**Hand-over after the customer visit: benchtop breathing simulator**

The customer supplies test equipment to pharmaceutical quality laboratories. They want a bench machine that breathes through a nebuliser or inhaler as a patient would, so that the delivered dose can be caught on a filter. They would take 60 a year.

What they need:
- Two volume ranges, up to 900 mL and up to 155 mL, with sine breaths at 6 to 60 a minute in both. At 20 mL the volume must be within 1%.
- Full flow against 15 kPa of back pressure or suction. A blocked line must not pass 25 kPa.
- A test set-up for each range stays on the machine. The range is chosen at the machine, without a separate PC, and the idle outlet may be capped.
- Their test trains have G3/8 male ends, weigh up to 0.5 kg and reach up to 300 mm sideways. Each outlet must move at least 130 mm in height and tilt 15 degrees each way, by hand and without tools. It must not slip under a 30 N push.
- Room on the bench: 950 mm wide with any hoses, 500 mm deep without plugs, 800 mm high. Two people carry it, so 35 kg at most.
- 230 V through a standard C13 lead, 300 W at most, safe to IEC 61010-1.
- Drug solution gets spilled on it, and it is wiped with 70% alcohol daily.
- It shows room temperature and humidity, and has USB and Ethernet.
- Their service technician changes filters on site with hand tools.

Cost aim: €8,000 to build, with no more than €5,000 for tooling in all.

Our own shop cuts, folds, welds, turns and mills. Regular suppliers cover castings, mouldings, extrusions, printed parts, forgings, rubber, springs, plating, coating and circuit boards.

## Design

**What one breath asks for**

A 900 mL sine at 60 a minute peaks at π × 0.9 L × 60 = 170 L/min. The volume should depend little on back pressure, so a piston moves the air.

| Bore | mL per mm | Stroke for full volume | Peak speed at 60/min |
|---|---|---|---|
| 63 mm, 900 mL | 3.12 | 289 mm | 907 mm/s |
| **80 mm, 900 mL** | 5.03 | 179 mm | 562 mm/s |
| 32 mm, 155 mL | 0.80 | 193 mm | 605 mm/s |
| **35 mm, 155 mL** | 0.96 | 161 mm | 506 mm/s |

At 15 kPa the 80 mm piston needs 5,027 mm² × 0.015 MPa = 75 N. With about 40 N for seals, an estimate, the drive must give 115 N.

**One drive, two cylinders**

| Choice | Alternative | Why it loses |
|---|---|---|
| A cylinder for each range | 80 mm cylinder for both | 0.05 mm of assumed lost motion is 0.25 mL, or 1.3% of 20 mL; the 35 mm bore gives 0.05 mL, 0.24% |
| Both pistons on one carriage | A drive for each | A second servo, screw and guide, against the cost aim |
| Motor between the cylinders | Motor beyond the screw's far end | An 84 mm bracket and 95 mm motor replace a 16 mm support: 163 mm longer, about 990 mm with hoses |
| Welded sheet case | Moulded housing | A tool of this size does not fit €5,000 |
| Aluminium sheet | Steel sheet | About 1.2 m² at 2 mm is 12 kg heavier: 37 kg in all |

Both pistons always move, so each cylinder has a 3/2 solenoid valve. Switched on, it opens the cylinder to its outlet. Switched off, it shuts that outlet and lets the cylinder breathe case air through a filter. The idle outlet can therefore be capped. At 562 mm/s the idle 35 mm piston moves 0.962 × 562 × 60 / 1,000 = 32 L/min, so its filter is rated for 40 L/min; one for 30 would be too small.

**Driving the carriage**

A ball screw of 12 mm diameter and 10 mm lead needs 3,370 rpm for 562 mm/s. A 5 mm lead would need twice that, beyond the servo's 3,500 rpm. With the 10 mm lead those give 583 mm/s. A 32 mm bore needs 605 mm/s and would reach 155 mL only up to 57 breaths a minute, so the small bore is 35 mm. The 200 W servo gives 0.64 N m rated and 1.91 N m peak. At 90% efficiency that is 361 N and 1,080 N, against 115 N.

- **Bearings:** a pair of angular-contact bearings in the motor bracket takes the thrust. A 608 floats at the far end.
- **Guide:** if the large piston jams, 92 mm from the screw, peak thrust gives 1,080 N × 0.092 m = 99 N m of yaw. The 20 mm guide block holds 200 N m static.
- **End of travel:** the switches leave 200 mm of travel, with buffers 3 mm beyond. About 17 kg of moving mass, mostly the rotor's inertia seen at the screw, carries 2.9 J at 583 mm/s. A buffer pair of 520 N/mm gives 3.3 mm, or 6.0 mm with peak thrust still on. The pistons have 8 mm to their caps.
- **Braking:** peak torque at full speed returns 700 W. A shunt regulator takes 53² / 3.3 Ω = 850 W. The axis is level and needs no holding brake.

**Keeping air in, and pressure down**

Each piston has two opposed U-cups, since suction and pressure must both hold, and a PTFE guide strip between them. The rods reach the carriage through floating joints, so the bores need not line up exactly with the guide. Each front cap carries a pressure transducer and a relief valve that is tight to 15 kPa and opens at 18 kPa.

**Outlets that move by hand**

Two sliders share a 40 mm slotted profile on the deck.

- **Height:** a thumb screw presses on the slot's floor and draws a brass gib against the lips. At 0.4 N m an M5 gives about 400 N. Two friction faces at 0.15 hold 120 N, against a 30 N push and about 10 N of weight.
- **Tilt:** each hub turns in a slit clamp with a hand lever. The train asks 0.5 kg × 9.81 × 0.3 m = 1.5 N m, and 30 N on the outlet's end, 26 mm from the axis, adds 0.8 N m. At 2 N m the lever draws with 2 kN, which grips the 18 mm shank with about 5 N m, less what bending the clamp takes.
- **Stops:** a set screw in a slot of the shank keeps the hub captive and ends the tilt at 17 degrees. A fork in the rail's slot stops the lower slider, and the rail's cap stops the upper one.

The 17 x 11 mm silicone hose has a 3 mm wall, so that suction does not flatten it in its bow.

**Pieces and processes at 60 a year**

| Pieces | Material | Process and what it asks |
|---|---|---|
| Case, console, ledge, floor, rear panel, gear plate, display bracket | 5052, 2 mm | Laser, fold or roll; case and console TIG welded and powder coated |
| Deck | 304, 3 mm | Laser, countersink; flat, so it wipes clean |
| Base plate, caps, carriage, bracket, end support, clamps, bezel | 6061 | Milled; mating seats share a set-up where they can |
| Barrels | 6063 tube | Faced, bored, anodised; lead-ins for the seals |
| Pistons; bearing cover | 6061 | Turned |
| Rods, hubs, port tubes, thumb screws | 303 | Turned; rods ground |
| Deck ports; gibs | Brass C360 | Turned from hexagon, nickel plated; milled |
| Slider plates | Acetal | Milled |
| Rail | 6063 profile | Sawn, tapped |
| Tie rods; slider stop | 304 | Cut and threaded; laser |
| Backing plate; flag, switch brackets | S235; DC01 | Laser, brackets folded, zinc plated |
| Gaskets | Foam, with EPDM under the deck | Laser |
| Motion board | FR4 | Assembled outside |

Motion parts, valves, fittings, hoses, supplies, drive, display and computer are bought.

**Wires and air lines**

Mains wires lie high behind the gear plate, which stands between them and the moving parts. The 48 V wires run along the rear of the floor, and most signal leads along the front and left. No cable moves with the carriage. Studs earth the case, floor and rear panel, and a lead earths the deck. No two sockets on the motion board take the same plug. The inner air lines lie in loops, so the deck lifts 150 mm with them connected.

**Building and servicing**

1. Close each cylinder with its tie rods and add its valves.
2. Build guide, carriage, bracket and screw on the base plate. Tighten the ball nut only once guide and bearings have placed it, then add end support, motor and cylinders.
3. Screw drive and gear plate to the floor, and lower the finished case over them.
4. Plug in the air lines, the case's leads to the motion board and the deck's earth lead, close the deck, connect the other leads through the rear window and close the panel.

Eight screws free the deck for the vent filters. Eight more open the rear panel.

**Check against the brief**

| Target | Verdict |
|---|---|
| 900 mL at 60/min | Met in free air: 562 of 583 mm/s, 179 of 200 mm |
| 155 mL at 60/min | Met in free air: 155 mL / 0.962 mL per mm = 161 of 200 mm, and π × 161 mm × 1/s = 506 of 583 mm/s |
| 1% at 20 mL | To be tested; 0.24% expected from lost motion, but 15 kPa in the 11 mm left before the small piston holds back 0.962 × 11 × 15 / 101 = 1.6 mL, or 8%. The control must first correct the stroke from the pressure transducer |
| 15 kPa at full flow | **Missed** at the outlet: the relief valves are tight only to 15 kPa in the cylinder, and the line's loss comes off that. Thrust is enough, 361 N for 115 N, or for 5,027 mm² × 0.025 MPa + 40 N = 166 N at the 25 kPa limit. Before release, valves must be fitted that stay tight to 15 kPa plus that loss, to be measured at 170 L/min and in the small range at π × 0.155 L × 60 = 29 L/min, and still keep a blocked line under 25 kPa; this may take larger valves or wider lines. Counted as room air, full flow at 15 kPa of suction also asks 562 × 101 / 86 = 660 mm/s, and 594 in the small range, against 583. If that suction lasts the whole breath, 900 mL asks 179 × 101 / 86 = 210 mm of travel, against 200. A faster servo or longer lead, and a longer stroke, are needed, unless the buyer counts flow and volume at the outlet's pressure |
| Blocked line under 25 kPa | To be tested with the replacement valves; the present ones open at 18 kPa |
| Both set-ups stay on; range chosen at the machine; idle outlet capped | Met: two outlets, a valve for each range and a touchscreen |
| G3/8 outlets | Met: both tapped G3/8, 12 mm deep |
| Height 130 mm | Met: 147 and 146 mm, but each outlet gets its full range only with the other out of its way |
| Tilt 15 degrees | Met: 17, set at assembly; two 300 mm trains tilted fully toward each other would touch |
| 0.5 kg at 300 mm; 30 N | To be tested; about 5 N m of grip, less bending, for 2.3 N m, and 120 N for about 40 N with the weight |
| Width 950 mm | About 830 mm with the outlets up; the hoses bow further when they are lowered, to be tested |
| Depth 500, height 800 mm | Met: 451 and 693 mm |
| 35 kg | About 25 kg by estimate, to be weighed |
| 230 V, C13 lead | Met: C14 inlet, 230 V supplies |
| 300 W | To be measured; 65 W at the carriage, and a 50 W logic supply |
| IEC 61010-1; alcohol and spills | To be tested; the deck ports first need seals under their heads, and the rail and its angle brackets under their feet, which the model lacks |
| Room readings, USB, Ethernet | Met: probe, screen and a socket for each |
| Filters with hand tools | Met: a 2.5 mm key for the deck, 22 and 14 mm spanners for the filters, thin ones, as their necks are 6 mm long |
| €8,000 and €5,000 | Not costed; the shared drive, sheet case and bought motion parts serve it |

The replacement relief valves are not in the model yet: it still has the valves that open at 18 kPa.

Weak spots still open:
- The tilt stop is sensitive: 0.1 mm of screw depth moves it about 1.3 degrees. At 17 degrees the upper lever clears the coupler by under 3 mm. Each stop must be set with an angle gauge and that gap checked.
- There is no separate stop button, only STOP on the screen and the mains switch. The IEC 61010-1 risk assessment must show that these suffice, or a button must be added that cuts the drive's enable.

design.py (build123d, millimetres) builds the pieces and their assembly, and ends with product, the parts list, where each made piece names the folder of its shop programs. Its other words: bodies: what moves as one, the first standing still; joins: how the copies of a body hold; joints: a tree, each at 0 in the pose drawn; stops: copies that meet at the end of a range; couples: gears, screws, belts and cables; cables: drawn only; order: each copy with the way it comes from, and how far; show: about six seconds of the product at work; slings: cloth or cord fast to two bodies; yearly: how many are made in a year; spec: the ratings, loads, sizes and flows of such a product; drives: what moves each axis; tools: tool points with their payload; unit: two parts of one bought reducer or screw. Part 1 of 4:

FILE: design.py
"""Benchtop breathing simulator for inhaler testing: a servo and ball screw drive a 900 mL and a 155 mL piston."""
import math
from collections import namedtuple

from build123d import *


# ---------------------------------------------------------------- standards
LEFT, RIGHT, FRONT, BACK, UP, DOWN = (-1, 0, 0), (1, 0, 0), (0, -1, 0), (0, 1, 0), (0, 0, 1), (0, 0, -1)
ON_Z = (Align.CENTER, Align.CENTER, Align.MIN)
Thread = namedtuple("Thread", "d pitch drill clear")
M3, M4, M5 = Thread(3, 0.5, 2.5, 3.4), Thread(4, 0.7, 3.3, 4.5), Thread(5, 0.8, 4.2, 5.5)
M6, M8 = Thread(6, 1, 5, 6.6), Thread(8, 1.25, 6.8, 9)
M8_FINE, M14_FINE, M22_FINE = Thread(8, 1, 7, 8.4), Thread(14, 1, 13, 14.5), Thread(22, 1.5, 20.5, 22.5)
M16_FINE, M25_FINE = Thread(16, 1, 15, 16.5), Thread(25, 1.5, 23.5, 25.5)
G18, G38 = Thread(9.73, 0.907, 8.8, 9.9), Thread(16.66, 1.337, 15.5, 16.8)  # ISO 228 pipe threads G1/8 and G3/8
CLINCH_HOLE = {M3: 4.2, M4: 5.4}
WASHER_T, SERRATED_T = {M5: 1, M6: 1.6, M8: 1.6}, 0.5  # ISO 7089; DIN 6798 for M4
DOWEL_D, DOWEL_L, DOWEL_PROUD, DOWEL_HOLE_DEPTH = 4, 12, 5, 7
DOWEL_PRESS, DOWEL_SLIP, DOWEL_SLOT = 3.97, 4.03, 6
LEAD_IN = 0.5  # chamfer on seats, spigots and shaft ends

# ---------------------------------------------------------------- case
CASE_W, CASE_D, CASE_H, SHOULDER_R = 720, 340, 264, 28
SHEET, BEND_R = 2, 2
EDGE_R = 1.5  # blend along the welded corners
FOOT_D, FOOT_H, FOOT_GRIP = 22, 12, 5
FEET = [(sx * 330, sy * 140) for sx in (-1, 1) for sy in (-1, 1)]
TOP = FOOT_H + CASE_H
INNER_Y = CASE_D / 2 - SHEET
FLOOR_T, FLOOR_LIP, FLOOR_LIP_W, FLOOR_GAP = SHEET, 15, 666, 0.5
FLOOR_TOP = FOOT_H + FLOOR_T
WRAP_FLANGE = 24
CASE_SCREWS, CASE_SLOT = [(sx * 346, y) for sx in (-1, 1) for y in (-100, 0, 100)], 7  # the slots take up the welded case's width
ACCESS_D = 11  # in the floor, under each screw of the drive's blocks
FRONT_WINDOW = (390, 218, (0, 141))  # width, height and middle of the opening behind the console
BACK_WINDOW = (524, 190, (-48, 140))
DECK_W, DECK_D, DECK_T, DECK_GAP = 630, 310, 3, 0.5
DECK_HOLE, DECK_SINK = 4.8, 9  # for ISO 10642 M4
DECK_SCREW_X, DECK_SCREW_Y = (-308, -107, 107, 308), 148
DECK_SCREWS = [(x, sy * DECK_SCREW_Y) for sy in (-1, 1) for x in DECK_SCREW_X]
DECK_SEAL_T, DECK_SEAL_HOLE = 1.5, 10.2  # closed-cell EPDM, squeezed by a third; a washer in each hole carries the deck
LEDGE_TOP = TOP - DECK_T - WASHER_T[M5]
LEDGE_OPENING = (610, 282, 3)  # width, depth and corner
LEDGE_L = CASE_W - 2 * SHOULDER_R + 2 * math.sqrt((SHOULDER_R - SHEET) ** 2 - (LEDGE_TOP - TOP + SHOULDER_R) ** 2)  # from shoulder to shoulder

# ---------------------------------------------------------------- console
CONSOLE_W, CONSOLE_ANGLE, NOSE_R = 438, 20, 20
SLOPE = math.radians(CONSOLE_ANGLE)
CONSOLE_TOP_Y = -CASE_D / 2 - SHEET * math.cos(SLOPE)
CONSOLE_SECTION = [(CONSOLE_TOP_Y, TOP), (CONSOLE_TOP_Y - CASE_H * math.tan(SLOPE), FOOT_H, NOSE_R), (-CASE_D / 2, FOOT_H)]
SCREEN_DROP = 115  # down the slope to the middle of the screen
SCREEN = Plane((0, CONSOLE_TOP_Y - SCREEN_DROP * math.sin(SLOPE), TOP - SCREEN_DROP * math.cos(SLOPE)), RIGHT, (0, -math.cos(SLOPE), math.sin(SLOPE)))
BEZEL_W, BEZEL_H, BEZEL_T, BEZEL_R, BEZEL_EDGE_R = 300, 216, 8, 9, 2
WINDOW_W, WINDOW_H, WINDOW_R, WINDOW_CHAMFER = 224, 140, 2, 2
DISPLAY_W, DISPLAY_H, DISPLAY_T, DISPLAY_R = 236, 152, 6, 4
BEZEL_POCKET = (DISPLAY_W + 1, DISPLAY_H + 1, 5.3)
BEZEL_SCREWS, BEZEL_TAP = [(sx * 133, y) for sx in (-1, 1) for y in (-65, 0, 65)], 4.8
GASKET_T, GASKET_W = 2, 5  # squeezed to 1.3
BRACKET_W, BRACKET_H, RIBBON_SLOT, RIBBON_Y = 284, 164, (40, 10), 50
COMPUTER_W, COMPUTER_H, COMPUTER_Y, COMPUTER_LIFT, PCB_T = 100, 72, -25, 10, 1.6  # Pico-ITX
COMPUTER_HOLES = [(sx * 46, sy * 32) for sx in (-1, 1) for sy in (-1, 1)]

# ---------------------------------------------------------------- rail, sliders and ports
RAIL_X, RAIL_W, RAIL_L, RAIL_R, RAIL_TAP = -280, 40, 414, 4, 20  # 40 x 40 profile with 8 mm slots
SLOT_W, SLOT_LIP, SLOT_ROOM, SLOT_SIDE, SLOT_DEPTH = 8, 4.5, 20, 7.5, 12.25
RAIL_VOID_D, RAIL_VOID_AT = 6, 15
RAIL_CAP_T, RAIL_CAP_NOTCH = 3, 8
RAIL_CAP_SINK, RAIL_SINK = 18, 13  # for ISO 10642 M8, so that the cap can stop the slider
GUSSET, GUSSET_LEG, GUSSET_RIB, GUSSET_HOLE, GUSSET_COVER_T = 40, 6, 3, 20, 3
GUSSET_SEAT = (47, GUSSET - 2 * GUSSET_RIB, 2.5)  # for the cover's plug
HUB_HEIGHTS = (356, 203)  # above the deck
PLATE_W, PLATE_T, PLATE_ABOVE, PLATE_BELOW, PLATE_R = 32, 10, 57, 25, 4
THUMB_Y = PLATE_ABOVE - PLATE_W / 2
THUMB_D, THUMB_H, THUMB_COLLAR_D, THUMB_COLLAR_H, THUMB_GAP = 17, 7, 10, 2, 1
GIB_NECK, GIB_HEAD, GIB_PLAY, GIB_T = SLOT_W - 0.4, 14, 0.35, 9.6
SLIDER_Y = -RAIL_W / 2 - GIB_PLAY  # locked, with the gib drawn against the slot's lips
LOWEST, SLOT_NUT_L = -75, 22  # the lower slider's drop, which leaves its hub 8 mm clear of the thick hose
FORK_W, FORK_GAP, FORK_BASE, FORK_T = 19, SLOT_W + 1, 7, 3  # the sliders' bottom stop: a fork whose legs stand behind the slot's lips
FORK_Z = GUSSET_HOLE + SLOT_NUT_L / 2
FORK_L = HUB_HEIGHTS[1] + LOWEST - PLATE_BELOW - FORK_Z
THUMB_L = THUMB_GAP + PLATE_T + GIB_PLAY + SLOT_DEPTH
FLANGE_T, CLAMP_H, CLAMP_D, CLAMP_SCREWS = 5, 22, 26, [(0, -20), (0, 20)]
LUG_L, LUG_W, SLIT, LEVER_X, LEVER_Z = 22, 19, 1.5, -15, 14
RIB_W, RIB_Y, RIB_ROOT, HEAD_ROOM = 13, 17.5, 3.5, 10  # a rib on the boss toward each screw, hollowed for its head
LEVER_STUD = 18
LEVER_ROWS = [(-1, 7, 21, 9), (-8, 13, 24.5, 9), (-16, 19.5, 27, 8), (-25, 22.5, 29.5, 7.5), (-32, 22, 30.5, 8), (-38, 23.5, 31, 7.5), (-40, 26, 30, 5)]  # x, from z, to z, width
HUB_D, HUB_L, HUB_CHAMFER = 36, 32, 3
CLAMP_BORE, SHANK_D, SHANK_L = 18, 17.95, 21
TILT, STOP_TIP, STOP_TIP_D, STOP_L, STOP_SLOT_W = 17, 7, 4.7, 8, 6.4  # an M6 set screw's tip meets the slot's floor at this tilt, before the coupler is in the lever's way
STOP_FLOOR = round(STOP_TIP * math.cos(math.radians(TILT)) - STOP_TIP_D / 2 * math.sin(math.radians(TILT)), 2)
CLAMP_BACK = STOP_TIP + STOP_L + 0.5  # the wall that holds this screw
TUBE_D, TUBE_L, TUBE_TAP = 24, 52, 12
TUBE_PLAY = 0.05  # for retaining compound
TUBE_Y = SLIDER_Y - PLATE_T - CLAMP_H - HUB_L / 2
SEAL_T, NIPPLE_L, COUPLER_L, TAIL_L = 2, 8, 58, 25
Port = namedtuple("Port", "y hexagon length body face thread washer")  # face: the lower end, a sealing face to ISO 1179-1
LARGE_PORT, SMALL_PORT = Port(-84, 32, 20, M25_FINE, 23, G38, 24), Port(-126, 20, 18, M16_FINE, 15, G18, 14)
PORT_HEAD = 4
BACKING_T, BACKING_EARTH = 6, (46, -24)
BACKING_OUTLINE = [(-23, -139, 6), (23, -139, 6), (75, -30, 6), (75, 30, 6), (23, 100, 6), (-23, 100, 6)]
GUSSET_FEET = [(RAIL_W / 2 + GUSSET_HOLE, 0), (0, -RAIL_W / 2 - GUSSET_HOLE)]
THICK_HOSE, THIN_HOSE = (17, 11), (8, 5)  # the thick one's 3 mm wall kinks only under R30, and holds 45 kPa of suction in its tightest bow, R42
TAIL_D, TAIL_ROOT, TAIL_NOSE, CUFF_D = 13, 30, 48, 19  # a coupler's hose tail, and the thick hose where it is stretched over it
CUFF_BORE = TAIL_D - 0.5  # the stretched bore is drawn a little into the tail; free, it is 15% under
THICK_HOSE_WAY = [(-396, -63, 624), (-424, -49, 600), (-441, -35, 563), (-441, -33, 524), (-425, -48, 490), (-389, -75, 459), (-349, -95, 428), (-315, -101, 399), (-288, -89, 369)]  # 480 long
THIN_HOSE_WAY = [(-370, -76, 479), (-409, -96, 475), (-442, -108, 455), (-461, -114, 422), (-465, -118, 388), (-457, -121, 352), (-430, -123, 335), (-388, -125, 346), (-342, -126, 357), (-306, -126, 347), (-286, -126, 327)]

# ---------------------------------------------------------------- cylinders
BASE_T, AXIS_H = 8, 52
BASE_TOP = FLOOR_TOP + BASE_T
AXIS_Z = BASE_TOP + AXIS_H
STROKE, OVERRUN, END_CLEARANCE = 200, 3, 8  # between the switches; on to the buffers; on to the caps
Lung = namedtuple("Lung", "y bore outside cap ties feet port passage passage_y tap_y valve_y vents vent_d cup line")
LARGE = Lung(-78, 80, 90, 100, 76, 44, G38, 14, 26, -28, 0, [(-17, -17), (17, -17), (17, 17), (-17, 17)], 24, 64, (14, 11))  # 5.03 mL a mm
SMALL = Lung(77, 35, 45, 50, 38, 30, G18, 6, 7, -12, 7, [(-11, 0), (0, -11), (11, 0), (0, 11)], 5, 18, (8, 5.5))  # 0.96 mL a mm
LUNGS = (LARGE, SMALL)
FRONT_CAP_T, REAR_CAP_T, CAP_R, SPIGOT_L, SPIGOT_PLAY = 26, 16, 4, 8, 0.06
CORD, GLAND_Z, GLAND_W, GLAND_DEPTH = 2, 2.5, 2.7, 1.5  # O-ring on the spigot
REGISTER, BARREL_LEAD = 1, 1.8  # each end of a barrel is bored this much wider for its cap; length of the lead-ins for the seals
PORT_TAP = {G38: 12, G18: 9}
SENSE_D, TIE_TAP, FOOT_TAP = 3, 12, 11
PISTON_L, PISTON_PLAY, LAND, CUP_W, CUP_H, CUP_LIP = 30, 0.5, 3, 5, 4, 0.35
STRIP_W, STRIP_T, STRIP_PLAY = 8, 1.5, 0.2
NUT_RECESS_D, NUT_RECESS, ROD_SEAT, PILOT_D, ROD_GLAND_D, ROD_GLAND_L = 17, 10, 18, 8, 10.4, 2.8
SEAL_LEAD, SEAL_LEAD_ANGLE = 1, 18  # lead-ins for the rod seal on gland and pilot, to ISO 3601-2, with their edges polished round
SEAL_FLARE = 2 * SEAL_LEAD * math.tan(math.radians(SEAL_LEAD_ANGLE))  # on the diameter
BARREL_L = STROKE + 2 * (OVERRUN + END_CLEARANCE + SPIGOT_L) + PISTON_L
OUTLET_X = -286
BARREL_X = OUTLET_X + FRONT_CAP_T / 2
PISTON_X = BARREL_X + (BARREL_L - PISTON_L) / 2
TIE_IN, TIE_OUT = 10, 8
TIE_L = TIE_IN + BARREL_L + REAR_CAP_T + TIE_OUT
ROD_D, ROD_L, ROD_STUD, ROD_FLATS, ROD_FLATS_Z = 11.95, 282, 10, 10, (274, 280)
ROD_TIP, ROD_PILOT_D = 0.5, PILOT_D - 0.04
ROD_RELIEFS = ((4.6, NUT_RECESS - 1, NUT_RECESS + 1), (6.2, ROD_L, ROD_L + 2))  # diameter, from, to
BUSH_BORE, BUSH_D, BUSH_L, BUSH_PRESS = 12.12, 14, 20, 0.08  # as sold; pressing in closes the bore to 12.04
JOINT_D, JOINT_L, JOINT_STUD = 21, 26, 22
Fitting = namedtuple("Fitting", "stud hexagon rise socket length")  # swivel elbows
FITTING = {G38: Fitting(8, 22, 18, 11, 29), G18: Fitting(6, 14, 14, 7, 22)}
# A range valve on each front cap joins the cylinder in use to its hub. The idle one breathes through a filter inside the case, and its hub is shut off.
Valve = namedtuple("Valve", "body coil side seat filter")  # body and coil: x, y, z; side: where the coil stands in y; filter: diameter, length
RANGE_VALVE = {G38: Valve((36, 44, 40), (32, 38, 34), 1, 11, (44, 46)), G18: Valve((24, 24, 26), (22, 28, 22), -1, 5, (24, 27))}
SWIVEL_H, FILTER_NECK = 10, 6
# Each air line lies in a loop, so that the deck lifts 150 mm with the lines plugged in.
LARGE_LINE_WAY = [(-198, -77, 193), (-149, -56, 198), (-127, -7, 206), (-148, 44, 215), (-205, 65, 225), (-258, 43, 233), (-280, -5, 237)]
SMALL_LINE_WAY = [(-195, 77, 150), (-122, 52, 160), (-87, -25, 196), (-122, -101, 232), (-195, -125, 243)]
TRANSDUCER_L, TRANSDUCER_PLUG, VALVE_L = 24, (17, 12), 30  # plug: along the body, and out from its axis

# ---------------------------------------------------------------- drive
SCREW_Y, SCREW_D, LEAD, BALL_D = 14, 12, 10, 2.4  # between the cylinders
CARRIAGE_X, CARRIAGE_T, WEB_T, CARRIAGE_FILLET = PISTON_X + ROD_L + JOINT_L, 46, 10, 1.5  # the fillet leaves the joints' washers a flat seat
CARRIAGE_ENDS, CARRIAGE_BELOW, CARRIAGE_ABOVE = (LARGE.y - 16 - SCREW_Y, SMALL.y + 16 - SCREW_Y), 27, 22
GUIDE_Y, GUIDE_W, GUIDE_H, GUIDE_L, GUIDE_SEAT, GUIDE_GRIP = -45, 20, 17.5, 300, 1, 9.5  # 20 mm profile guide: 200 N m static in yaw, twice what the peak thrust gives
GUIDE_X = CARRIAGE_X + CARRIAGE_T / 2
GUIDE_HOLES, GUIDE_SEAT_L = [k * 60 for k in range(-2, 3)], GUIDE_L + 10
GUIDE_SCREWS = [(GUIDE_X + x, GUIDE_Y) for x in GUIDE_HOLES]
BLOCK_W, BLOCK_L, BLOCK_BODY, BLOCK_TOP, BLOCK_UNDER, BLOCK_TAP, SEAT_PLAY = 44, 77.5, 50.5, 30, 4.6, 6, 0.06
BLOCK_HOLES = [(a * 16, b * 18) for a in (-1, 1) for b in (-1, 1)]
NUT_D, NUT_L, NUT_FLANGE_D, NUT_FLANGE_W, NUT_FLANGE_T = 24, 36, 40, 30, 10
NUT_BORE = NUT_D + 0.5  # the nut is tightened where the screw puts it, once guide and fixed bearings are in place
NUT_FACE, NUT_POCKET = CARRIAGE_T - NUT_FLANGE_T, NUT_FLANGE_W + 4  # sunk, so that its screws leave the buffers room to give
NUT_HOLES = [(16 * math.cos(math.radians(a)), 16 * math.sin(math.radians(a))) for a in (60, 120, 240, 300)]
BUFFER_D, BUFFER_L, BUFFER_STUD, BUFFERS = 15, 15, 10, [(-27, 0), (27, 0)]  # a pair at each end, 520 N/mm together
MOUNT_X = CARRIAGE_X - STROKE / 2 - OVERRUN - BUFFER_L
SUPPORT_X = CARRIAGE_X + CARRIAGE_T + STROKE / 2 + OVERRUN + BUFFER_L
MOUNT_W, MOUNT_L, MOUNT_ABOVE, MOUNT_WINDOW = 72, 84, 34, (44, 53, -45.5, 8)  # window: width, length, middle, corner
MOUNT_FEET, MOUNT_DOWELS = [(sx * 29, z) for sx in (-1, 1) for z in (-10, -74)], [(-29, -42), (29, -42)]
COVER_TAP, BUFFER_TAP, MOTOR_TAP, PILOT_DEPTH = 8, 12, 10.5, 4
SUPPORT_T, SUPPORT_ABOVE, SUPPORT_R = 16, 18, 10
TOE_L, TOE_H, TOE_FILLET = 32, 16, 3  # the support's foot, under the carriage's way: a crash at peak thrust (3.1 kN, 163 N m) asks 2 kN of each screw in it
SUPPORT_FEET, SUPPORT_DOWELS = [(sx * 26, SUPPORT_T / 2 - back) for back in (0, TOE_L) for sx in (-1, 1)], [(sx * 12, SUPPORT_T / 2) for sx in (-1, 1)]
BEARING_BORE, BEARING_D, BEARING_W, BEARING_RING, BEARING_CLEAR = 8, 22, 7, 12.5, 18  # 708A and 608
COVER_D, COVER_T, COVER_SPIGOT, COVER_GAP = 36, 4, 2, 0.2
COVER_HOLES = [(14.5 * math.cos(math.radians(a)), 14.5 * math.sin(math.radians(a))) for a in (45, 135, 225, 315)]
SEAT_DEPTH = COVER_SPIGOT + 2 * BEARING_W
SCREW_X = MOUNT_X - COVER_SPIGOT  # the shoulder that the fixed bearings stand on
SCREW_L = SUPPORT_X + 4 - SCREW_X
SCREW_TAIL_D, SCREW_TAIL, SCREW_THREAD_END, SCREW_FLAT = 6, -39, -26, 2.5
MOTOR_W, MOTOR_L, MOTOR_FLANGE, ENCODER_L, MOTOR_PILOT, MOTOR_CLEAR = 60, 70, 7, 25, 50, 40  # 60 mm servo flange
MOTOR_SHAFT_D, MOTOR_SHAFT_L, MOTOR_FLAT, MOTOR_PLUG_H = 14, 30, 6, 38
MOTOR_HOLES = [(35 * math.cos(math.radians(a)), 35 * math.sin(math.radians(a))) for a in (45, 135, 225, 315)]
MOTOR_X = MOUNT_X - MOUNT_L
COUPLING_D, COUPLING_L, COUPLING_HUB, COUPLING_X = 30, 35, 12, MOTOR_X + 19
COUPLING_SCREWS = ((5.5, MOTOR_FLAT), (COUPLING_L - 5.5, SCREW_FLAT))  # along the coupling, and the flat that each bears on
FLAG_W, FLAG_Y, FLAG_SCREWS = 16, (-21, 21), (-16, -4)
PAD_X = GUIDE_Y - SCREW_Y
CARRIAGE_RELIEFS = [(CARRIAGE_ENDS[0] - 10, PAD_X - BLOCK_W / 2 - 1), (MOUNT_W / 2 + 2, CARRIAGE_ENDS[1] + 10)]  # at the joints only the web is left
CARRIAGE_SEAT, CARRIAGE_SHOULDER = BLOCK_TOP - GUIDE_SEAT - AXIS_H, PAD_X + BLOCK_W / 2
CARRIAGE_HOLES = [(PAD_X + u, CARRIAGE_ABOVE, CARRIAGE_T / 2 + v) for u, v in BLOCK_HOLES]
BLOCK_GRIP = CARRIAGE_ABOVE - CARRIAGE_SEAT
FLAG_HOLES, FLAG_TAP, NUT_TAP = [(CARRIAGE_ENDS[0], y, WEB_T / 2) for y in FLAG_SCREWS], 7, 12
SWITCH_H, SWITCH_L, SWITCH_GAP = 62, 30, 1
SWITCH_FACE_Y = SCREW_Y + CARRIAGE_ENDS[0] - SHEET - SWITCH_GAP
SWITCH_X = [CARRIAGE_X + WEB_T / 2 + s * (STROKE + FLAG_W) / 2 for s in (-1, 1)]
ANGLE_Y, ANGLE_W, ANGLE_FOOT, ANGLE_SLOTS = -114, 48, 26, [(-14, 17), (14, 17)]
BASE_OUTLINE = [(-300, -130, 6), (70, -130, 15), (86, -146, 6), (238, -146, 6), (254, -130, 15), (334, -130, 6), (334, 52, 6), (77, 52, 15), (25, 104, 6), (-300, 104, 6)]
BASE_WINDOWS = [(-140, -68, 244, 84), (-160, 38, 204, 92), (160, 8, 214, 52), (162, -107, 110, 46)]  # middle and size
BASE_SCREWS, BASE_COUNTERBORE = [(-240, -120), (-240, 94), (-50, -120), (-50, 94), (310, -112), (274, 43)], (10, 5.3)
BASE_FEET = [
    *[(x, lung.y + s * lung.feet / 2) for lung in LUNGS for x in (OUTLET_X, BARREL_X + BARREL_L + REAR_CAP_T / 2) for s in (-1, 1)],
    *[(MOUNT_X + z, SCREW_Y + u) for u, z in MOUNT_FEET],
    *[(SUPPORT_X + z, SCREW_Y + u) for u, z in SUPPORT_FEET],
]
BASE_DOWELS = [
    *[(x, lung.y) for lung in LUNGS for x in (OUTLET_X, BARREL_X + BARREL_L + REAR_CAP_T / 2)],
    *[(MOUNT_X + z, SCREW_Y + u) for u, z in MOUNT_DOWELS],
    *[(SUPPORT_X + z, SCREW_Y + u) for u, z in SUPPORT_DOWELS],
]
ANGLE_SCREWS = [(x + u, ANGLE_Y + v) for x in SWITCH_X for u, v in ANGLE_SLOTS]

# ---------------------------------------------------------------- electrics
BOARD_W, BOARD_D, BOARD_R, BOARD_AT, BOARD_LIFT = 140, 76, 2, (162, -107), 6
BOARD_HOLES, BOARD_HOLE_D = [*[(sx * 66, sy * 34) for sx in (-1, 1) for sy in (-1, 1)], (0, -34)], 3.2  # the fifth bears the push on the front sockets
BOARD_SCREWS = [(BOARD_AT[0] + x, BOARD_AT[1] + y) for x, y in BOARD_HOLES]
# No two sockets take the same plug: JST VH carries power, XH the 24 V signals and PH the low voltages, and each has its own number of ways.
FRONT_PLUGS = {"large pressure": -52, "small pressure": -40, "probe": -27, "remote": -12, "left limit": 13, "computer": 31, "right limit": 51}  # upright, along the board's front edge
LEFT_PLUGS = {"large valve": -3, "small valve": -19}  # upright, along its left edge
SIDE_PLUGS = {"fan": -12, "supply": -2, "drive": 16}  # along its right edge
PLUG_DEPTH, PLUG_INSET, PLUG_H, POWER_PLUG_H = 6.5, 6, 10, 16.5  # from the edge to a lying plug's wires and to an upright socket; heights with the plug in
GEAR_X, GEAR_Y, GEAR_W, GEAR_H, GEAR_FOOT = 60, 106, 530, 208, 24  # a wall between the drive and the mains; its units face the rear window
ROOF_D, ROOF_END = 44, 175  # its top is folded over the units
GEAR_SCREWS = [(x, 14) for x in (-240, 0, 240)]
Unit = namedtuple("Unit", "x z w h t holes thread")  # on the gear plate; a unit's y points down
UNIT_Z = 118
BIG_SUPPLY = Unit(32, UNIT_Z, 215, 115, 30, [(sx * 75, sy * 25) for sx in (-1, 1) for sy in (-1, 1)], M4)
SMALL_SUPPLY = Unit(-126, UNIT_Z, 82, 99, 30, [(0, -27.5), (0, 27.5)], M3)
SERVO_DRIVE = Unit(-217, UNIT_Z, 76, 118, 26, [(0, -25), (0, 25)], M4)
SHUNT = Unit(-100, 35, 94, 40, 26, [(-38, 0), (38, 0)], M4)  # under the supplies, in the 48 V line just ahead of the drive
TERMINAL_Z, TERMINAL_PITCH, UNIT_TAP = 14, 9.5, 5
DRIVE_PLUG = 8
DRIVE_SIDE_PLUGS = {"motor": 2, "encoder": -24}  # along its left edge
DRIVE_LOWER_PLUGS = {"supply": (18, 7), "control": (-20, 19)}
PANEL_W, PANEL_H, (PANEL_X, PANEL_Z) = BACK_WINDOW[0] + 30, 230, BACK_WINDOW[2]
PANEL_SCREWS = [(x, sz * 105) for sz in (-1, 1) for x in (-252, -84, 84, 252)]
FAN_AT, FAN_W, FAN_T = (285, 85), 80, 25  # fan and inlet sit in the case's back, and stay when the rear panel comes off
FAN_HOLES = [(a * 71.5 / 2, b * 71.5 / 2) for a in (-1, 1) for b in (-1, 1)]
VENT_W, VENT_PITCH, VENT_L, VENT_X, VENT_Z, VENT_COUNT = 4, 8, 50, -90, -20, 26  # level with the units; the fan draws air along them
INLET_AT, INLET_CUTOUT, INLET_DEPTH, INLET_HOLES = (285, 170), (28, 48), 40, [(-20, 0), (20, 0)]  # IEC 60320 C14
DATA_SOCKETS, SIGNAL_SOCKETS, SOCKET_L = [(-227, 45), (-227, 0)], [(-214, -65), (-244, -65)], 30  # USB, Ethernet; room probe, remote
CLIP_L, CLIP_H, CLIP_WALL, CLIP_W, WIDE_CLIP_W, WIDE_CLIP_H = 12, 9, 1.5, 20, 30, 12
FRONT_LANE, LEFT_LANE, REAR_LANE, DATA_Z, FAN_LANE = -147, -316, 143, 140, 60  # middles of the cable runs; those on the floor lie inside the case's flanges
MAINS_LANE, BOARD_LANE = 204, -153  # the mains have their own clips, high on the gear plate
MAINS_Y = GEAR_Y + SHEET + CLIP_H / 2
PANEL_EARTH, FLOOR_EARTH = (-182, 75), (230, 150)
MAIN_EARTH, CHASSIS_EARTH, COVER_EARTH = (325, 158), (230, 105), (-340, 215)  # studs in the case's back; the first carries the inlet's earth alone


# ---------------------------------------------------------------- sketch and hole helpers
def at(origin, z_dir=UP, x_dir=None):
    """A place whose z axis points along z_dir."""
    return Location(Plane(origin, x_dir or (BACK if abs(z_dir[0]) == 1 else RIGHT), z_dir))


def outline(corners):
    """A flat shape through corners (x, y) or (x, y, radius)."""
    points, ends = [Vector(corner[:2]) for corner in corners], []
    for k, (corner, point) in enumerate(zip(corners, points)):
        back, on = (points[k - 1] - point).normalized(), (points[(k + 1) % len(points)] - point).normalized()
        run = corner[2] / math.tan(math.radians(back.get_angle(on)) / 2) if len(corner) > 2 else 0
        ends.append((point + back * run, point + on * run, -back))
    with BuildSketch(mode=Mode.PRIVATE) as shape:
        with BuildLine():
            for (start, end, way), (following, _, _) in zip(ends, ends[1:] + ends[:1]):
                if (end - start).length > 1e-6:
                    TangentArc(start, end, tangent=way)
                if (following - end).length > 1e-6:
                    Line(end, following)
        make_face()
    return shape.sketch


def inside(line, t):
    """The line that runs t to the left of a line of corners, with radii to suit."""
    points, result = [Vector(corner[:2]) for corner in line], []
    normals = [Vector(a.Y - b.Y, b.X - a.X).normalized() for a, b in zip(points, points[1:])]
    for corner, point, before, after in zip(line, points, normals[:1] + normals, normals + normals[-1:]):
        moved = point + (before + after) * (t / (1 + before.dot(after)))
        result.append((moved.X, moved.Y, *[radius - t for radius in corner[2:]]))
    return result


def folded(line, t):
    """The section of a sheet whose outside follows the line, always turning left."""
    return outline(line + inside(line, t)[::-1])


def turned(profile, mode=Mode.ADD):
    """Adds or cuts a body of revolution about z; the profile is a closed line of (diameter, z)."""
    revolve(Plane.XZ * outline([(d / 2, z) for d, z in profile]), Axis.Z, mode=mode)


def drilled(places, d, depth, way=DOWN):
    """Cuts round holes that start at the places and run along way."""
    with Locations(*[at(place, way) for place in places]):
        Cylinder(d / 2, depth, align=ON_Z, mode=Mode.SUBTRACT)


def seat(z, d, depth, way=DOWN):
    """Cuts a bore on the z axis that something is fitted into, with a lead-in."""
    drilled([(0, 0, z)], d, depth, way)
    with Locations(at((0, 0, z), way)):
        Cone(d / 2 + LEAD_IN, d / 2, LEAD_IN, align=ON_Z, mode=Mode.SUBTRACT)


def pilot_depth(thread, depth):
    return round(depth + 2 * thread.pitch, 1)


def tapped(places, thread, depth, way=DOWN):
    """Cuts blind threads, with the drilled hole beyond them."""
    drilled(places, thread.d, depth, way)
    drilled(places, thread.drill, pilot_depth(thread, depth), way)


def level(points, z):
    return [(x, y, z) for x, y in points]


def underside(points):
    """Places (x, z) on the face of a drive block that stands on the base plate."""
    return [(x, -AXIS_H, z) for x, z in points]


def footing(screws, dowels=()):
    tapped(underside(screws), M5, FOOT_TAP, BACK)
    if dowels:
        drilled(underside(dowels), DOWEL_SLIP, DOWEL_HOLE_DEPTH, BACK)
        drilled(underside(dowels), DOWEL_D - 0.2, DOWEL_HOLE_DEPTH + 1, BACK)


def hex_body(across, z, height, mode=Mode.ADD):
    """Adds a hexagon with its flats facing y."""
    corners = [(across / math.sqrt(3) * math.cos(k * math.pi / 3), across / math.sqrt(3) * math.sin(k * math.pi / 3)) for k in range(6)]
    extrude(Pos(Z=z) * outline(corners), height, dir=UP, mode=mode)


# ---------------------------------------------------------------- case
def make_case_wrap():
    x, r = CASE_W / 2, BEND_R + SHEET
    section = [(x - WRAP_FLANGE, FLOOR_TOP), (x, FLOOR_TOP, r), (x, TOP, SHOULDER_R), (-x, TOP, SHOULDER_R), (-x, FLOOR_TOP, r), (WRAP_FLANGE - x, FLOOR_TOP)]
    with BuildPart() as wrap:
        with BuildSketch(Plane.XZ):
            add(folded(section, SHEET))
        extrude(amount=INNER_Y, both=True)
        with BuildSketch(Plane.XY.offset(TOP)):
            RectangleRounded(DECK_W + 2 * DECK_GAP, DECK_D + 2 * DECK_GAP, 1)
        extrude(amount=-SHEET, mode=Mode.SUBTRACT)
        drilled(level(CASE_SCREWS, FLOOR_TOP), CLINCH_HOLE[M4], SHEET, UP)
    return wrap.part


def wall_outline(left=-CASE_W / 2):
    """A wall of the case, or what lies to the right of left."""
    x, whole = CASE_W / 2, left == -CASE_W / 2
    return outline([(left, FOOT_H, *[2] * whole), (x, FOOT_H, 2), (x, TOP, SHOULDER_R), (left, TOP, *[SHOULDER_R] * whole)])


def cut_window(window):
    width, height, middle = window
    extrude(Pos(middle) * outline([(a * width / 2, b * height / 2, 8) for a, b in ((-1, -1), (1, -1), (1, 1), (-1, 1))]), SHEET, dir=UP, mode=Mode.SUBTRACT)


def make_case_front():
    with BuildPart() as wall:
        extrude(wall_outline(), SHEET, dir=UP)
        fillet(wall.edges().group_by(Axis.Z)[-1], EDGE_R)
        with Locations((0, FOOT_H + CASE_H / 2)):
            Box(CONSOLE_W, CASE_H, SHEET, align=ON_Z)  # square-edged where the console is welded on
        cut_window(FRONT_WINDOW)
    return wall.part


def make_case_back():
    with BuildPart() as wall:
        extrude(wall_outline(), SHEET, dir=UP)
        fillet(wall.edges().group_by(Axis.Z)[0], EDGE_R)
        cut_window(BACK_WINDOW)
        with BuildSketch():
            for row in range(-4, 5):  # fan grille
                with Locations((FAN_AT[0], FAN_AT[1] + row * VENT_PITCH)):
                    SlotOverall(round(2 * math.sqrt((FAN_W / 2 - 2) ** 2 - (row * VENT_PITCH) ** 2)), VENT_W)
            with Locations(INLET_AT):
                RectangleRounded(INLET_CUTOUT[0] + 0.6, INLET_CUTOUT[1] + 0.6, 2)
        extrude(amount=SHEET, mode=Mode.SUBTRACT)
        drilled([(PANEL_X + x, PANEL_Z + z, SHEET) for x, z in PANEL_SCREWS], CLINCH_HOLE[M4], SHEET)
        drilled([(FAN_AT[0] + u, FAN_AT[1] + v, SHEET) for u, v in FAN_HOLES], M4.clear, SHEET)
        drilled([(INLET_AT[0] + u, INLET_AT[1] + v, SHEET) for u, v in INLET_HOLES], CLINCH_HOLE[M3], SHEET)
        drilled(level([MAIN_EARTH, CHASSIS_EARTH, COVER_EARTH], SHEET), M4.d, SHEET)
    return wall.part


def make_console_face():
    with BuildPart() as face:
        with BuildSketch(Plane.YZ):
            add(folded(CONSOLE_SECTION, SHEET))
        extrude(amount=CONSOLE_W / 2 - SHEET, both=True)
        with BuildSketch(SCREEN):
            RectangleRounded(DISPLAY_W + 2, DISPLAY_H + 2, DISPLAY_R)
            with Locations(*BEZEL_SCREWS):
                Circle(M3.clear / 2)
        extrude(amount=-SHEET, mode=Mode.SUBTRACT)
    return face.part


def cheek_outline():
    return outline([(-CASE_D / 2, TOP), *CONSOLE_SECTION])


def cheek_edge():
    """The console's slope, nose and underside, drawn on past the case's front."""
    y = 10 - CASE_D / 2
    return outline([(y, TOP + (y - CONSOLE_TOP_Y) / math.tan(SLOPE)), CONSOLE_SECTION[1], (y, FOOT_H)])


def make_console_cheek():
    with BuildPart() as cheek:
        extrude(cheek_edge(), SHEET, dir=UP)
        fillet([edge for edge in cheek.edges().group_by(Axis.Z)[0] if edge.center().X < -CASE_D / 2], EDGE_R)
        extrude(cheek_outline(), SHEET, dir=UP, mode=Mode.INTERSECT)
    return cheek.part


def make_right_console_cheek():
    with BuildPart() as cheek:
        add(make_console_cheek())
        mirror(about=Plane.XY, mode=Mode.REPLACE)
    return cheek.part


def deck_frame(outer, hole, t):
    with BuildPart() as frame:
        with BuildSketch():
            add(outer)
            RectangleRounded(*LEDGE_OPENING, mode=Mode.SUBTRACT)
        extrude(amount=t)
        drilled(level(DECK_SCREWS, t), hole, t)
    return frame.part


def make_deck_ledge():
    return deck_frame(Rectangle(LEDGE_L, 2 * INNER_Y), CLINCH_HOLE[M4], SHEET)


def make_deck_gasket():
    return deck_frame(RectangleRounded(DECK_W + 2 * DECK_GAP, DECK_D + 2 * DECK_GAP, 1), DECK_SEAL_HOLE, DECK_SEAL_T)


def make_deck():
    with BuildPart() as deck:
        with BuildSketch():
            RectangleRounded(DECK_W, DECK_D, 1)
        extrude(amount=DECK_T)
        with Locations(*level(DECK_SCREWS, DECK_T)):
            CounterSinkHole(DECK_HOLE / 2, DECK_SINK / 2, counter_sink_angle=90)
        drilled([(RAIL_X, 0, DECK_T)], M8.clear, DECK_T)
        drilled([(RAIL_X + x, y, DECK_T) for x, y in GUSSET_FEET], M6.clear, DECK_T)
        for port in (LARGE_PORT, SMALL_PORT):
            drilled([(RAIL_X, port.y, DECK_T)], port.body.clear, DECK_T)
    return deck.part


def make_backing_plate():
    with BuildPart() as plate:
        with BuildSketch():
            add(outline(BACKING_OUTLINE))
        extrude(amount=BACKING_T)
        drilled([(0, 0, BACKING_T)], M8.clear, BACKING_T)
        for port in (LARGE_PORT, SMALL_PORT):
            drilled([(0, port.y, BACKING_T)], port.body.clear, BACKING_T)
        drilled(level(GUSSET_FEET, BACKING_T), M6.d, BACKING_T)
        drilled(level([BACKING_EARTH], BACKING_T), M4.d, BACKING_T)
    return plate.part


def make_floor_tray():
    y = INNER_Y - FLOOR_GAP
    with BuildPart() as tray:
        with BuildSketch(Plane.YZ):
            add(folded([(-y, FLOOR_LIP), (-y, 0, BEND_R + FLOOR_T), (y, 0, BEND_R + FLOOR_T), (y, FLOOR_LIP)], FLOOR_T))
        extrude(amount=FLOOR_LIP_W / 2, both=True)
        with BuildSketch():
            RectangleRounded(CASE_W - 2 * (BEND_R + SHEET), 2 * (y - 4 * FLOOR_T), 3)
            with Locations(*CASE_SCREWS):
                SlotOverall(CASE_SLOT, M4.clear, mode=Mode.SUBTRACT)
        extrude(amount=FLOOR_T)
        drilled(level(BASE_FEET, FLOOR_T), ACCESS_D, FLOOR_T)
        drilled(level(FEET, FLOOR_T), CLINCH_HOLE[M4], FLOOR_T)
        drilled(level([(GEAR_X + u, GEAR_Y + v) for u, v in GEAR_SCREWS], FLOOR_T), M4.clear, FLOOR_T)
        drilled(level(BASE_SCREWS, FLOOR_T), M5.clear, FLOOR_T)
        drilled(level([FLOOR_EARTH], FLOOR_T), M4.d, FLOOR_T)
    return tray.part


def make_rear_panel():
    with BuildPart() as panel:
        with BuildSketch():
            RectangleRounded(PANEL_W, PANEL_H, 5)
            with Locations((VENT_X, VENT_Z)), GridLocations(VENT_PITCH, 0, VENT_COUNT, 1):
                SlotOverall(VENT_L, VENT_W, rotation=90, mode=Mode.SUBTRACT)
        extrude(amount=SHEET)
        drilled(level(PANEL_SCREWS, SHEET), M4.clear, SHEET)
        drilled(level(DATA_SOCKETS, SHEET), M22_FINE.clear, SHEET)
        drilled(level(SIGNAL_SOCKETS, SHEET), M14_FINE.clear, SHEET)
        drilled(level([PANEL_EARTH], SHEET), M4.d, SHEET)
    return panel.part


def make_gear_plate():
    with BuildPart() as plate:
        with BuildSketch(Plane.YZ):
            add(folded([(ROOF_D, GEAR_H), (0, GEAR_H, BEND_R + SHEET), (0, 0, BEND_R + SHEET), (GEAR_FOOT, 0)], SHEET))
        extrude(amount=GEAR_W / 2, both=True)
        with Locations((ROOF_END, 0, GEAR_H - 4 * SHEET)):  # room for the inlet and the fan to come down
            Box(GEAR_W, ROOF_D, GEAR_H, align=Align.MIN, mode=Mode.SUBTRACT)
        drilled(level(GEAR_SCREWS, SHEET), CLINCH_HOLE[M4], SHEET)
        for unit in (BIG_SUPPLY, SMALL_SUPPLY, SERVO_DRIVE, SHUNT):
            drilled([(unit.x + u, 0, unit.z + v) for u, v in unit.holes], unit.thread.clear, SHEET, BACK)
    return plate.part


def make_foot():
    with BuildPart() as foot:
        with BuildSketch():
            Circle(FOOT_D / 2 + 1)
        extrude(amount=-FOOT_H, taper=4)
        fillet(foot.edges().sort_by(Axis.Z)[0], 1)
        drilled([(0, 0, 0)], M4.clear, FOOT_H)
        drilled([(0, 0, -FOOT_GRIP)], 10, FOOT_H)
    return foot.part


# ---------------------------------------------------------------- display
def make_bezel():
    with BuildPart() as bezel:
        with BuildSketch():
            RectangleRounded(BEZEL_W, BEZEL_H, BEZEL_R)
            RectangleRounded(WINDOW_W, WINDOW_H, WINDOW_R, mode=Mode.SUBTRACT)
        extrude(amount=BEZEL_T)
        chamfer(bezel.faces().sort_by(Axis.Z)[-1].inner_wires()[0].edges(), WINDOW_CHAMFER)
        fillet(bezel.faces().sort_by(Axis.Z)[-1].outer_wire().edges(), BEZEL_EDGE_R)
        with BuildSketch():
            RectangleRounded(*BEZEL_POCKET[:2], DISPLAY_R + 0.5)
        extrude(amount=BEZEL_POCKET[2], mode=Mode.SUBTRACT)
        tapped(level(BEZEL_SCREWS, 0), M3, BEZEL_TAP, UP)
    return bezel.part


def make_display_gasket():
    with BuildPart() as gasket:
        with BuildSketch():
            RectangleRounded(DISPLAY_W, DISPLAY_H, DISPLAY_R)
            RectangleRounded(DISPLAY_W - 2 * GASKET_W, DISPLAY_H - 2 * GASKET_W, WINDOW_R, mode=Mode.SUBTRACT)
        extrude(amount=GASKET_T)
    return gasket.part


def make_display():
    with BuildPart() as display:
        with BuildSketch():
            RectangleRounded(DISPLAY_W, DISPLAY_H, DISPLAY_R)
        extrude(amount=DISPLAY_T)
        with Locations((0, RIBBON_Y)):
            Box(RIBBON_SLOT[0] - 8, RIBBON_SLOT[1] - 4, 12)  # ribbon socket
    return display.part


def make_display_bracket():
    with BuildPart() as bracket:
        with BuildSketch():
            RectangleRounded(BRACKET_W, BRACKET_H, 5)
            with Locations((0, RIBBON_Y)):
                SlotOverall(*RIBBON_SLOT, mode=Mode.SUBTRACT)
        extrude(amount=SHEET)
        drilled(level(BEZEL_SCREWS, SHEET), M3.clear, SHEET)
        drilled([(x, COMPUTER_Y + y, SHEET) for x, y in COMPUTER_HOLES], CLINCH_HOLE[M3], SHEET)
    return bracket.part


def make_computer():
    with BuildPart() as computer:
        Box(COMPUTER_W, COMPUTER_H, PCB_T, align=ON_Z)
        drilled(level(COMPUTER_HOLES, PCB_T), BOARD_HOLE_D, PCB_T)
        with Locations((0, 0, PCB_T)):
            Box(36, 36, 3, align=ON_Z)
            with GridLocations(5, 0, 8, 1):
                Box(1, 36, 12, align=ON_Z)  # heat sink
            with Locations((10 - COMPUTER_W / 2, -12), (10 - COMPUTER_W / 2, 12)):
                Box(20, 16, 14, align=ON_Z)  # USB and Ethernet
            with Locations((COMPUTER_W / 2 - 4, 0)):
                Box(8, 13, 7, align=ON_Z)  # supply and serial line
            with Locations((0, 3 - COMPUTER_H / 2)):
                Box(32, 6, 3, align=ON_Z)  # display ribbon
    return computer.part


# ---------------------------------------------------------------- rail and sliders
def rail_section():
    half, lip, floor = RAIL_W / 2, RAIL_W / 2 - SLOT_LIP, RAIL_W / 2 - SLOT_DEPTH
    flank = [(SLOT_W / 2, half, 0.8), (SLOT_W / 2, lip, 0.5), (SLOT_ROOM / 2, lip, 0.5), (SLOT_ROOM / 2, half - SLOT_SIDE, 0.5), (SLOT_ROOM / 2 - SLOT_DEPTH + SLOT_SIDE, floor, 0.5)]
    side = [(half, half, RAIL_R), *flank, *[(-x, y, r) for x, y, r in flank[::-1]]]
    return [(x * c - y * s, x * s + y * c, r) for c, s in ((1, 0), (0, 1), (-1, 0), (0, -1)) for x, y, r in side]


def make_rail():
    with BuildPart() as rail:
        with BuildSketch():
            add(outline(rail_section()))
            Circle(M8.drill / 2, mode=Mode.SUBTRACT)
            with GridLocations(2 * RAIL_VOID_AT, 2 * RAIL_VOID_AT, 2, 2):
                Circle(RAIL_VOID_D / 2, mode=Mode.SUBTRACT)
        extrude(amount=RAIL_L)
        drilled([(0, 0, 0)], M8.d, RAIL_TAP, UP)
        with Locations((0, 0, RAIL_L)):
            CounterSinkHole(M8.d / 2, RAIL_SINK / 2, RAIL_TAP, 90)
    return rail.part


def make_rail_cap():
    with BuildPart() as cap:
        with BuildSketch():
            RectangleRounded(RAIL_W, RAIL_W, RAIL_R)
            with PolarLocations(RAIL_W / 2, 4):
                Rectangle(2 * RAIL_CAP_NOTCH, SLOT_W, mode=Mode.SUBTRACT)
        extrude(amount=RAIL_CAP_T)
        chamfer(cap.edges().group_by(Axis.Z)[-1], 0.6)
        with Locations((0, 0, RAIL_CAP_T)):
            CounterSinkHole(M8.clear / 2, RAIL_CAP_SINK / 2, counter_sink_angle=90)
    return cap.part


def gusset_slope():
    """The middle of the gusset's open side."""
    return at(((GUSSET + 1) / 2, 0, (GUSSET + 1) / 2), (1, 0, 1), (1, 0, -1))


def make_gusset():
    with BuildPart() as gusset:
        with BuildSketch(Plane.XZ):
            Polygon((0, 0), (GUSSET, 0), (GUSSET, 1), (1, GUSSET), (0, GUSSET), align=None)
        extrude(amount=GUSSET / 2, both=True)
        with Locations((GUSSET_LEG, 0, GUSSET_LEG)):
            Box(GUSSET, GUSSET - 2 * GUSSET_RIB, GUSSET, align=(Align.MIN, Align.CENTER, Align.MIN), mode=Mode.SUBTRACT)
        with Locations(gusset_slope()):
            Box(*GUSSET_SEAT[:2], 2 * GUSSET_SEAT[2], mode=Mode.SUBTRACT)
        drilled([(GUSSET_HOLE, 0, 0)], M6.clear, GUSSET_LEG, UP)
        drilled([(0, 0, GUSSET_HOLE)], M6.clear, GUSSET_LEG, RIGHT)
    return gusset.part


def make_gusset_cover():
    with BuildPart() as cover:
        Box((GUSSET - 1) * math.sqrt(2), GUSSET, GUSSET_COVER_T, align=ON_Z)
        fillet(cover.edges().group_by(Axis.Z)[-1], 1.5)
        with BuildSketch():
            Rectangle(GUSSET_SEAT[0] + 0.04, GUSSET_SEAT[1] + 0.04)
        extrude(amount=0.3 - GUSSET_SEAT[2])
    return cover.part


def make_slot_nut():
    with BuildPart() as nut:
        with Locations((0, 0, -GIB_T)):
            Box(GIB_HEAD, SLOT_NUT_L, GIB_T - SLOT_LIP, align=ON_Z)
            Box(GIB_NECK, SLOT_NUT_L, GIB_T - 1, align=ON_Z)
        drilled([(0, 0, 0)], M6.d, GIB_T)
    return nut.part


def make_slider_stop():
    x, u = FORK_W / 2, FORK_GAP / 2
    half = [(x, 0, 1), (x, FORK_L, 1), (u, FORK_L), (u, FORK_BASE, 1.5)]
    with BuildPart() as fork:
        with BuildSketch():
            add(outline(half + [(-a, *rest) for a, *rest in half[::-1]]))
        extrude(amount=FORK_T)
    return fork.part


def slider_outline():
    x = PLATE_W / 2
    return outline([(-x, -PLATE_BELOW, PLATE_R), (x, -PLATE_BELOW, PLATE_R), (x, PLATE_ABOVE, x), (-x, PLATE_ABOVE, x)])


def make_slider_plate():
    with BuildPart() as plate:
        with BuildSketch():
            add(slider_outline())
        extrude(amount=PLATE_T)
        drilled(level([*CLAMP_SCREWS, (0, THUMB_Y)], PLATE_T), M5.clear, PLATE_T)
    return plate.part


def make_gib():
    with BuildPart() as gib:
        with Locations((0, (PLATE_ABOVE - PLATE_BELOW) / 2, -GIB_T)):
            Box(GIB_HEAD, PLATE_ABOVE + PLATE_BELOW, GIB_T - SLOT_LIP - GIB_PLAY, align=ON_Z)
            Box(GIB_NECK, PLATE_ABOVE + PLATE_BELOW, GIB_T, align=ON_Z)
        drilled(level([*CLAMP_SCREWS, (0, THUMB_Y)], 0), M5.d, GIB_T)
    return gib.part


def thumb_profile():
    top = THUMB_COLLAR_H + THUMB_H
    return [(M5.d - 1.2, -THUMB_L), (M5.d, 0.6 - THUMB_L), (M5.d, 0), (THUMB_COLLAR_D, 0), (THUMB_COLLAR_D, THUMB_COLLAR_H), (THUMB_D - 1, THUMB_COLLAR_H),
            (THUMB_D, THUMB_COLLAR_H + 0.5), (THUMB_D, top - 0.8), (THUMB_D - 1.6, top)]


def make_thumb_screw():
    profile = thumb_profile()
    with BuildPart() as screw:
        turned([(0, profile[0][1]), *profile, (0, profile[-1][1])])
    return screw.part

def clamp_outline():
    """The round boss with its lug and its two ribs, joined by tangents at 30 degrees."""
    r, x, y, slope = CLAMP_D / 2, RIB_W / 2, LUG_W / 2, math.tan(math.radians(30))
    crown = r / math.cos(math.radians(30))  # where the tangents cross the boss's middle
    upper = [(CLAMP_BACK, crown - r * slope, r), (x, crown - (x + r - CLAMP_BACK) * slope, RIB_ROOT), (x, RIB_Y, 1), (-x, RIB_Y, 1), (-x, crown - x * slope, RIB_ROOT),
             ((y - crown) / slope, y, 5), (-LUG_L, y, 2)]
    return outline(upper + [(u, -v, radius) for u, v, radius in upper[::-1]])


def make_clamp():
    with BuildPart() as clamp:
        with BuildSketch(Plane.XY.offset(FLANGE_T)):
            add(clamp_outline())
        extrude(amount=CLAMP_H - FLANGE_T)
        drilled(level(CLAMP_SCREWS, CLAMP_H), HEAD_ROOM, CLAMP_H - FLANGE_T)
        with Locations((0, 0, FLANGE_T)):  # frees the lug from the flange
            Box(LUG_L, 2 * RIB_Y, SLIT, align=(Align.MAX, Align.CENTER, Align.MIN), mode=Mode.SUBTRACT)
        with BuildSketch():
            RectangleRounded(PLATE_W, 2 * PLATE_BELOW, PLATE_R)
        extrude(amount=FLANGE_T)
        seat(CLAMP_H, CLAMP_BORE, CLAMP_H)
        drilled(level(CLAMP_SCREWS, FLANGE_T), M5.clear, FLANGE_T)
        Box(LUG_L, SLIT, CLAMP_H, align=(Align.MAX, Align.CENTER, Align.MIN), mode=Mode.SUBTRACT)
        drilled([(LEVER_X, 0, LEVER_Z)], M5.clear, LUG_W / 2, BACK)
        drilled([(LEVER_X, 0, LEVER_Z)], M5.d, LUG_W / 2, FRONT)
        drilled([(0, 0, LEVER_Z)], M6.d, CLAMP_BACK, RIGHT)
    return clamp.part


def make_lever():
    with BuildPart() as lever:
        for x, low, high, width in LEVER_ROWS:
            with BuildSketch(Plane.YZ.offset(x)), Locations((0, (low + high) / 2)):
                RectangleRounded(width, high - low, 0.35 * min(width, high - low))
        loft()
        turned([(0, -LEVER_STUD), (M5.d, -LEVER_STUD), (M5.d, 0), (10, 0), (10, 2.5), (13, 2.5), (12.5, 19), (10, 22), (6.5, 22), (6, 24), (0, 24)])
    return lever.part


def hub_profile():
    return [(SHANK_D - 2 * LEAD_IN, -SHANK_L), (SHANK_D, LEAD_IN - SHANK_L), (SHANK_D, 0), (HUB_D - 2, 0), (HUB_D, 1), (HUB_D, HUB_L - HUB_CHAMFER), (HUB_D - 2 * HUB_CHAMFER, HUB_L)]


def make_hub():
    with BuildPart() as hub:
        turned([(0, -SHANK_L), *hub_profile(), (0, HUB_L)])
        drilled([(HUB_D / 2, 0, HUB_L / 2)], TUBE_D, HUB_D, LEFT)
        with Locations((STOP_FLOOR, 0, LEVER_Z - CLAMP_H)):
            Box(SHANK_D, SHANK_D, STOP_SLOT_W, align=(Align.MIN, Align.CENTER, Align.CENTER), mode=Mode.SUBTRACT)
    return hub.part


def port_tube_profile():
    d, z = TUBE_D - TUBE_PLAY, TUBE_L / 2
    return [(d - 2 * LEAD_IN, -z), (d, LEAD_IN - z), (d, z - LEAD_IN), (d - 2 * LEAD_IN, z)]


def port_tube(hose_thread):
    """The outlet for the test train is G3/8; the hose comes in at +z."""
    with BuildPart() as tube:
        turned([(0, -TUBE_L / 2), *port_tube_profile(), (0, TUBE_L / 2)])
        drilled([(0, 0, TUBE_L / 2)], hose_thread.drill, TUBE_L)
        drilled([(0, 0, TUBE_L / 2)], hose_thread.d, TUBE_TAP)
        tapped([(0, 0, -TUBE_L / 2)], G38, TUBE_TAP, UP)
    return tube.part


def make_large_port_tube():
    return port_tube(G38)


def make_small_port_tube():
    return port_tube(G18)


def port_relief(port):
    """Diameter and length of the run-out under a deck port's head."""
    return port.body.d - 1.6 * port.body.pitch, 2


def port_end(port):
    """The chamfer from a deck port's sealing face to its thread."""
    return [(port.face, -port.length), (port.body.d, (port.body.d - port.face) / 2 - port.length)]


def deck_port(port):
    d, (relief_d, relief_l) = port.body.d, port_relief(port)
    with BuildPart() as body:
        hex_body(port.hexagon, 0, PORT_HEAD)
        turned([(0, 0), (relief_d, 0), (relief_d, -relief_l), (d, -relief_l), *port_end(port)[::-1], (0, -port.length)])
        drilled([(0, 0, PORT_HEAD)], port.thread.d, PORT_HEAD + port.length)
    return body.part


def make_large_deck_port():
    return deck_port(LARGE_PORT)


def make_small_deck_port():
    return deck_port(SMALL_PORT)


def make_coupler_nipple():
    with BuildPart() as nipple:
        hex_body(22, 0, 4)
        turned([(0, -SEAL_T - NIPPLE_L), (G38.d, -SEAL_T - NIPPLE_L), (G38.d, 22), (0, 22)])
        drilled([(0, 0, 22)], 11, 40)
    return nipple.part


def make_coupler_ring():
    with BuildPart() as ring:
        turned([(26, 4.5), (31, 4.5), (33, 5.5), (33, 6.5), (31, 7.5), (26, 7.5)])
    return ring.part


def make_coupler():
    grooves = [point for z in (15, 18.5, 22) for point in ((28, z - 0.8), (26.6, z), (28, z + 0.8))]
    barbs = [point for z in (36, 42, TAIL_NOSE) for point in ((TAIL_D, z), (14.5, z))]
    with BuildPart() as coupler:
        turned([(G38.d, 4.5), (26, 4.5), (26, 7.5), (28, 7.5), *grooves, (28, 23.5), (30.5, 24.2), (30.5, 25.6), (26, 26.5), (25.5, 29), (22, TAIL_ROOT), (TAIL_D, TAIL_ROOT),
                *barbs, (TAIL_D - 1, COUPLER_L), (11, COUPLER_L), (11, 22), (G38.d, 22)])
    return coupler.part


def make_hose_tail():
    with BuildPart() as tail:
        hex_body(12, 0, 4)
        turned([(0, -SEAL_T - 6), (G18.d, -SEAL_T - 6), (G18.d, 4), (5, 4), (5, 14), (6.2, 14), (5, 19.5), (6.2, 19.5), (5, TAIL_L), (0, TAIL_L)])
        drilled([(0, 0, TAIL_L)], 4, 40)
    return tail.part


def hose(size, start, start_way, way, end, end_way, straight):
    """A hose through the points of way; it lies straight over the fitting at each end."""
    ends = [(Vector(point) + Vector(heading) * straight, Vector(heading)) for point, heading in ((start, start_way), (end, end_way))]
    with BuildPart() as tube:
        with BuildLine() as path:
            Spline(ends[0][0], *way, ends[1][0], tangents=(ends[0][1], -ends[1][1]), tangent_scalars=(1, 1))
        with BuildSketch(Plane(ends[0][0], z_dir=ends[0][1])):
            Circle(size[0] / 2)
            Circle(size[1] / 2, mode=Mode.SUBTRACT)
        sweep(path=path.line, is_frenet=True)
        extrude(tube.faces().filter_by(GeomType.PLANE), straight)
    return tube.part


def outer_hose(size, height, port, way, shoulder, tip):
    start = (RAIL_X - TUBE_L / 2 - SEAL_T - shoulder, TUBE_Y, TOP + height)
    return hose(size, start, LEFT, way, (RAIL_X, port.y, TOP + PORT_HEAD + SEAL_T + shoulder), UP, tip - shoulder)


def make_thick_hose():
    (outside, bore), tip = THICK_HOSE, COUPLER_L - 1
    with BuildPart() as cuff:
        turned([(0, TAIL_ROOT), (CUFF_D, TAIL_ROOT), (CUFF_D, TAIL_NOSE), (outside - 0.2, tip), (0, tip)])
    with BuildPart() as room:
        turned([(0, TAIL_ROOT), (CUFF_BORE, TAIL_ROOT), (CUFF_BORE, TAIL_NOSE), (bore + 0.2, tip), (0, tip)])
    with BuildPart() as tube:
        add(outer_hose(THICK_HOSE, HUB_HEIGHTS[0], LARGE_PORT, THICK_HOSE_WAY, TAIL_ROOT, COUPLER_L))
        with Locations(*[place * Pos(Z=SEAL_T) for place in LARGE_SEATS]):
            add(cuff.part)
            add(room.part, mode=Mode.SUBTRACT)
    return tube.part


def make_thin_hose():
    return outer_hose(THIN_HOSE, HUB_HEIGHTS[1], SMALL_PORT, THIN_HOSE_WAY, 4, TAIL_L)


# ---------------------------------------------------------------- cylinders: z runs along the stroke, y is up
def cap_outline(lung):
    x = lung.cap / 2
    return outline([(-x, -AXIS_H), (x, -AXIS_H), (x, x, CAP_R), (-x, x, CAP_R)])


def tie_holes(lung):
    return [(a * lung.ties / 2, b * lung.ties / 2) for a in (-1, 1) for b in (-1, 1)]


def cap_feet(lung, z):
    """Screws and dowel under a cap."""
    return [(-lung.feet / 2, z), (lung.feet / 2, z)], [(0, z)]


def port_depth(lung):
    return lung.cap / 2 - lung.passage_y + lung.passage / 2 + 1


def gland_root(lung):
    return lung.bore + REGISTER - 2 * GLAND_DEPTH
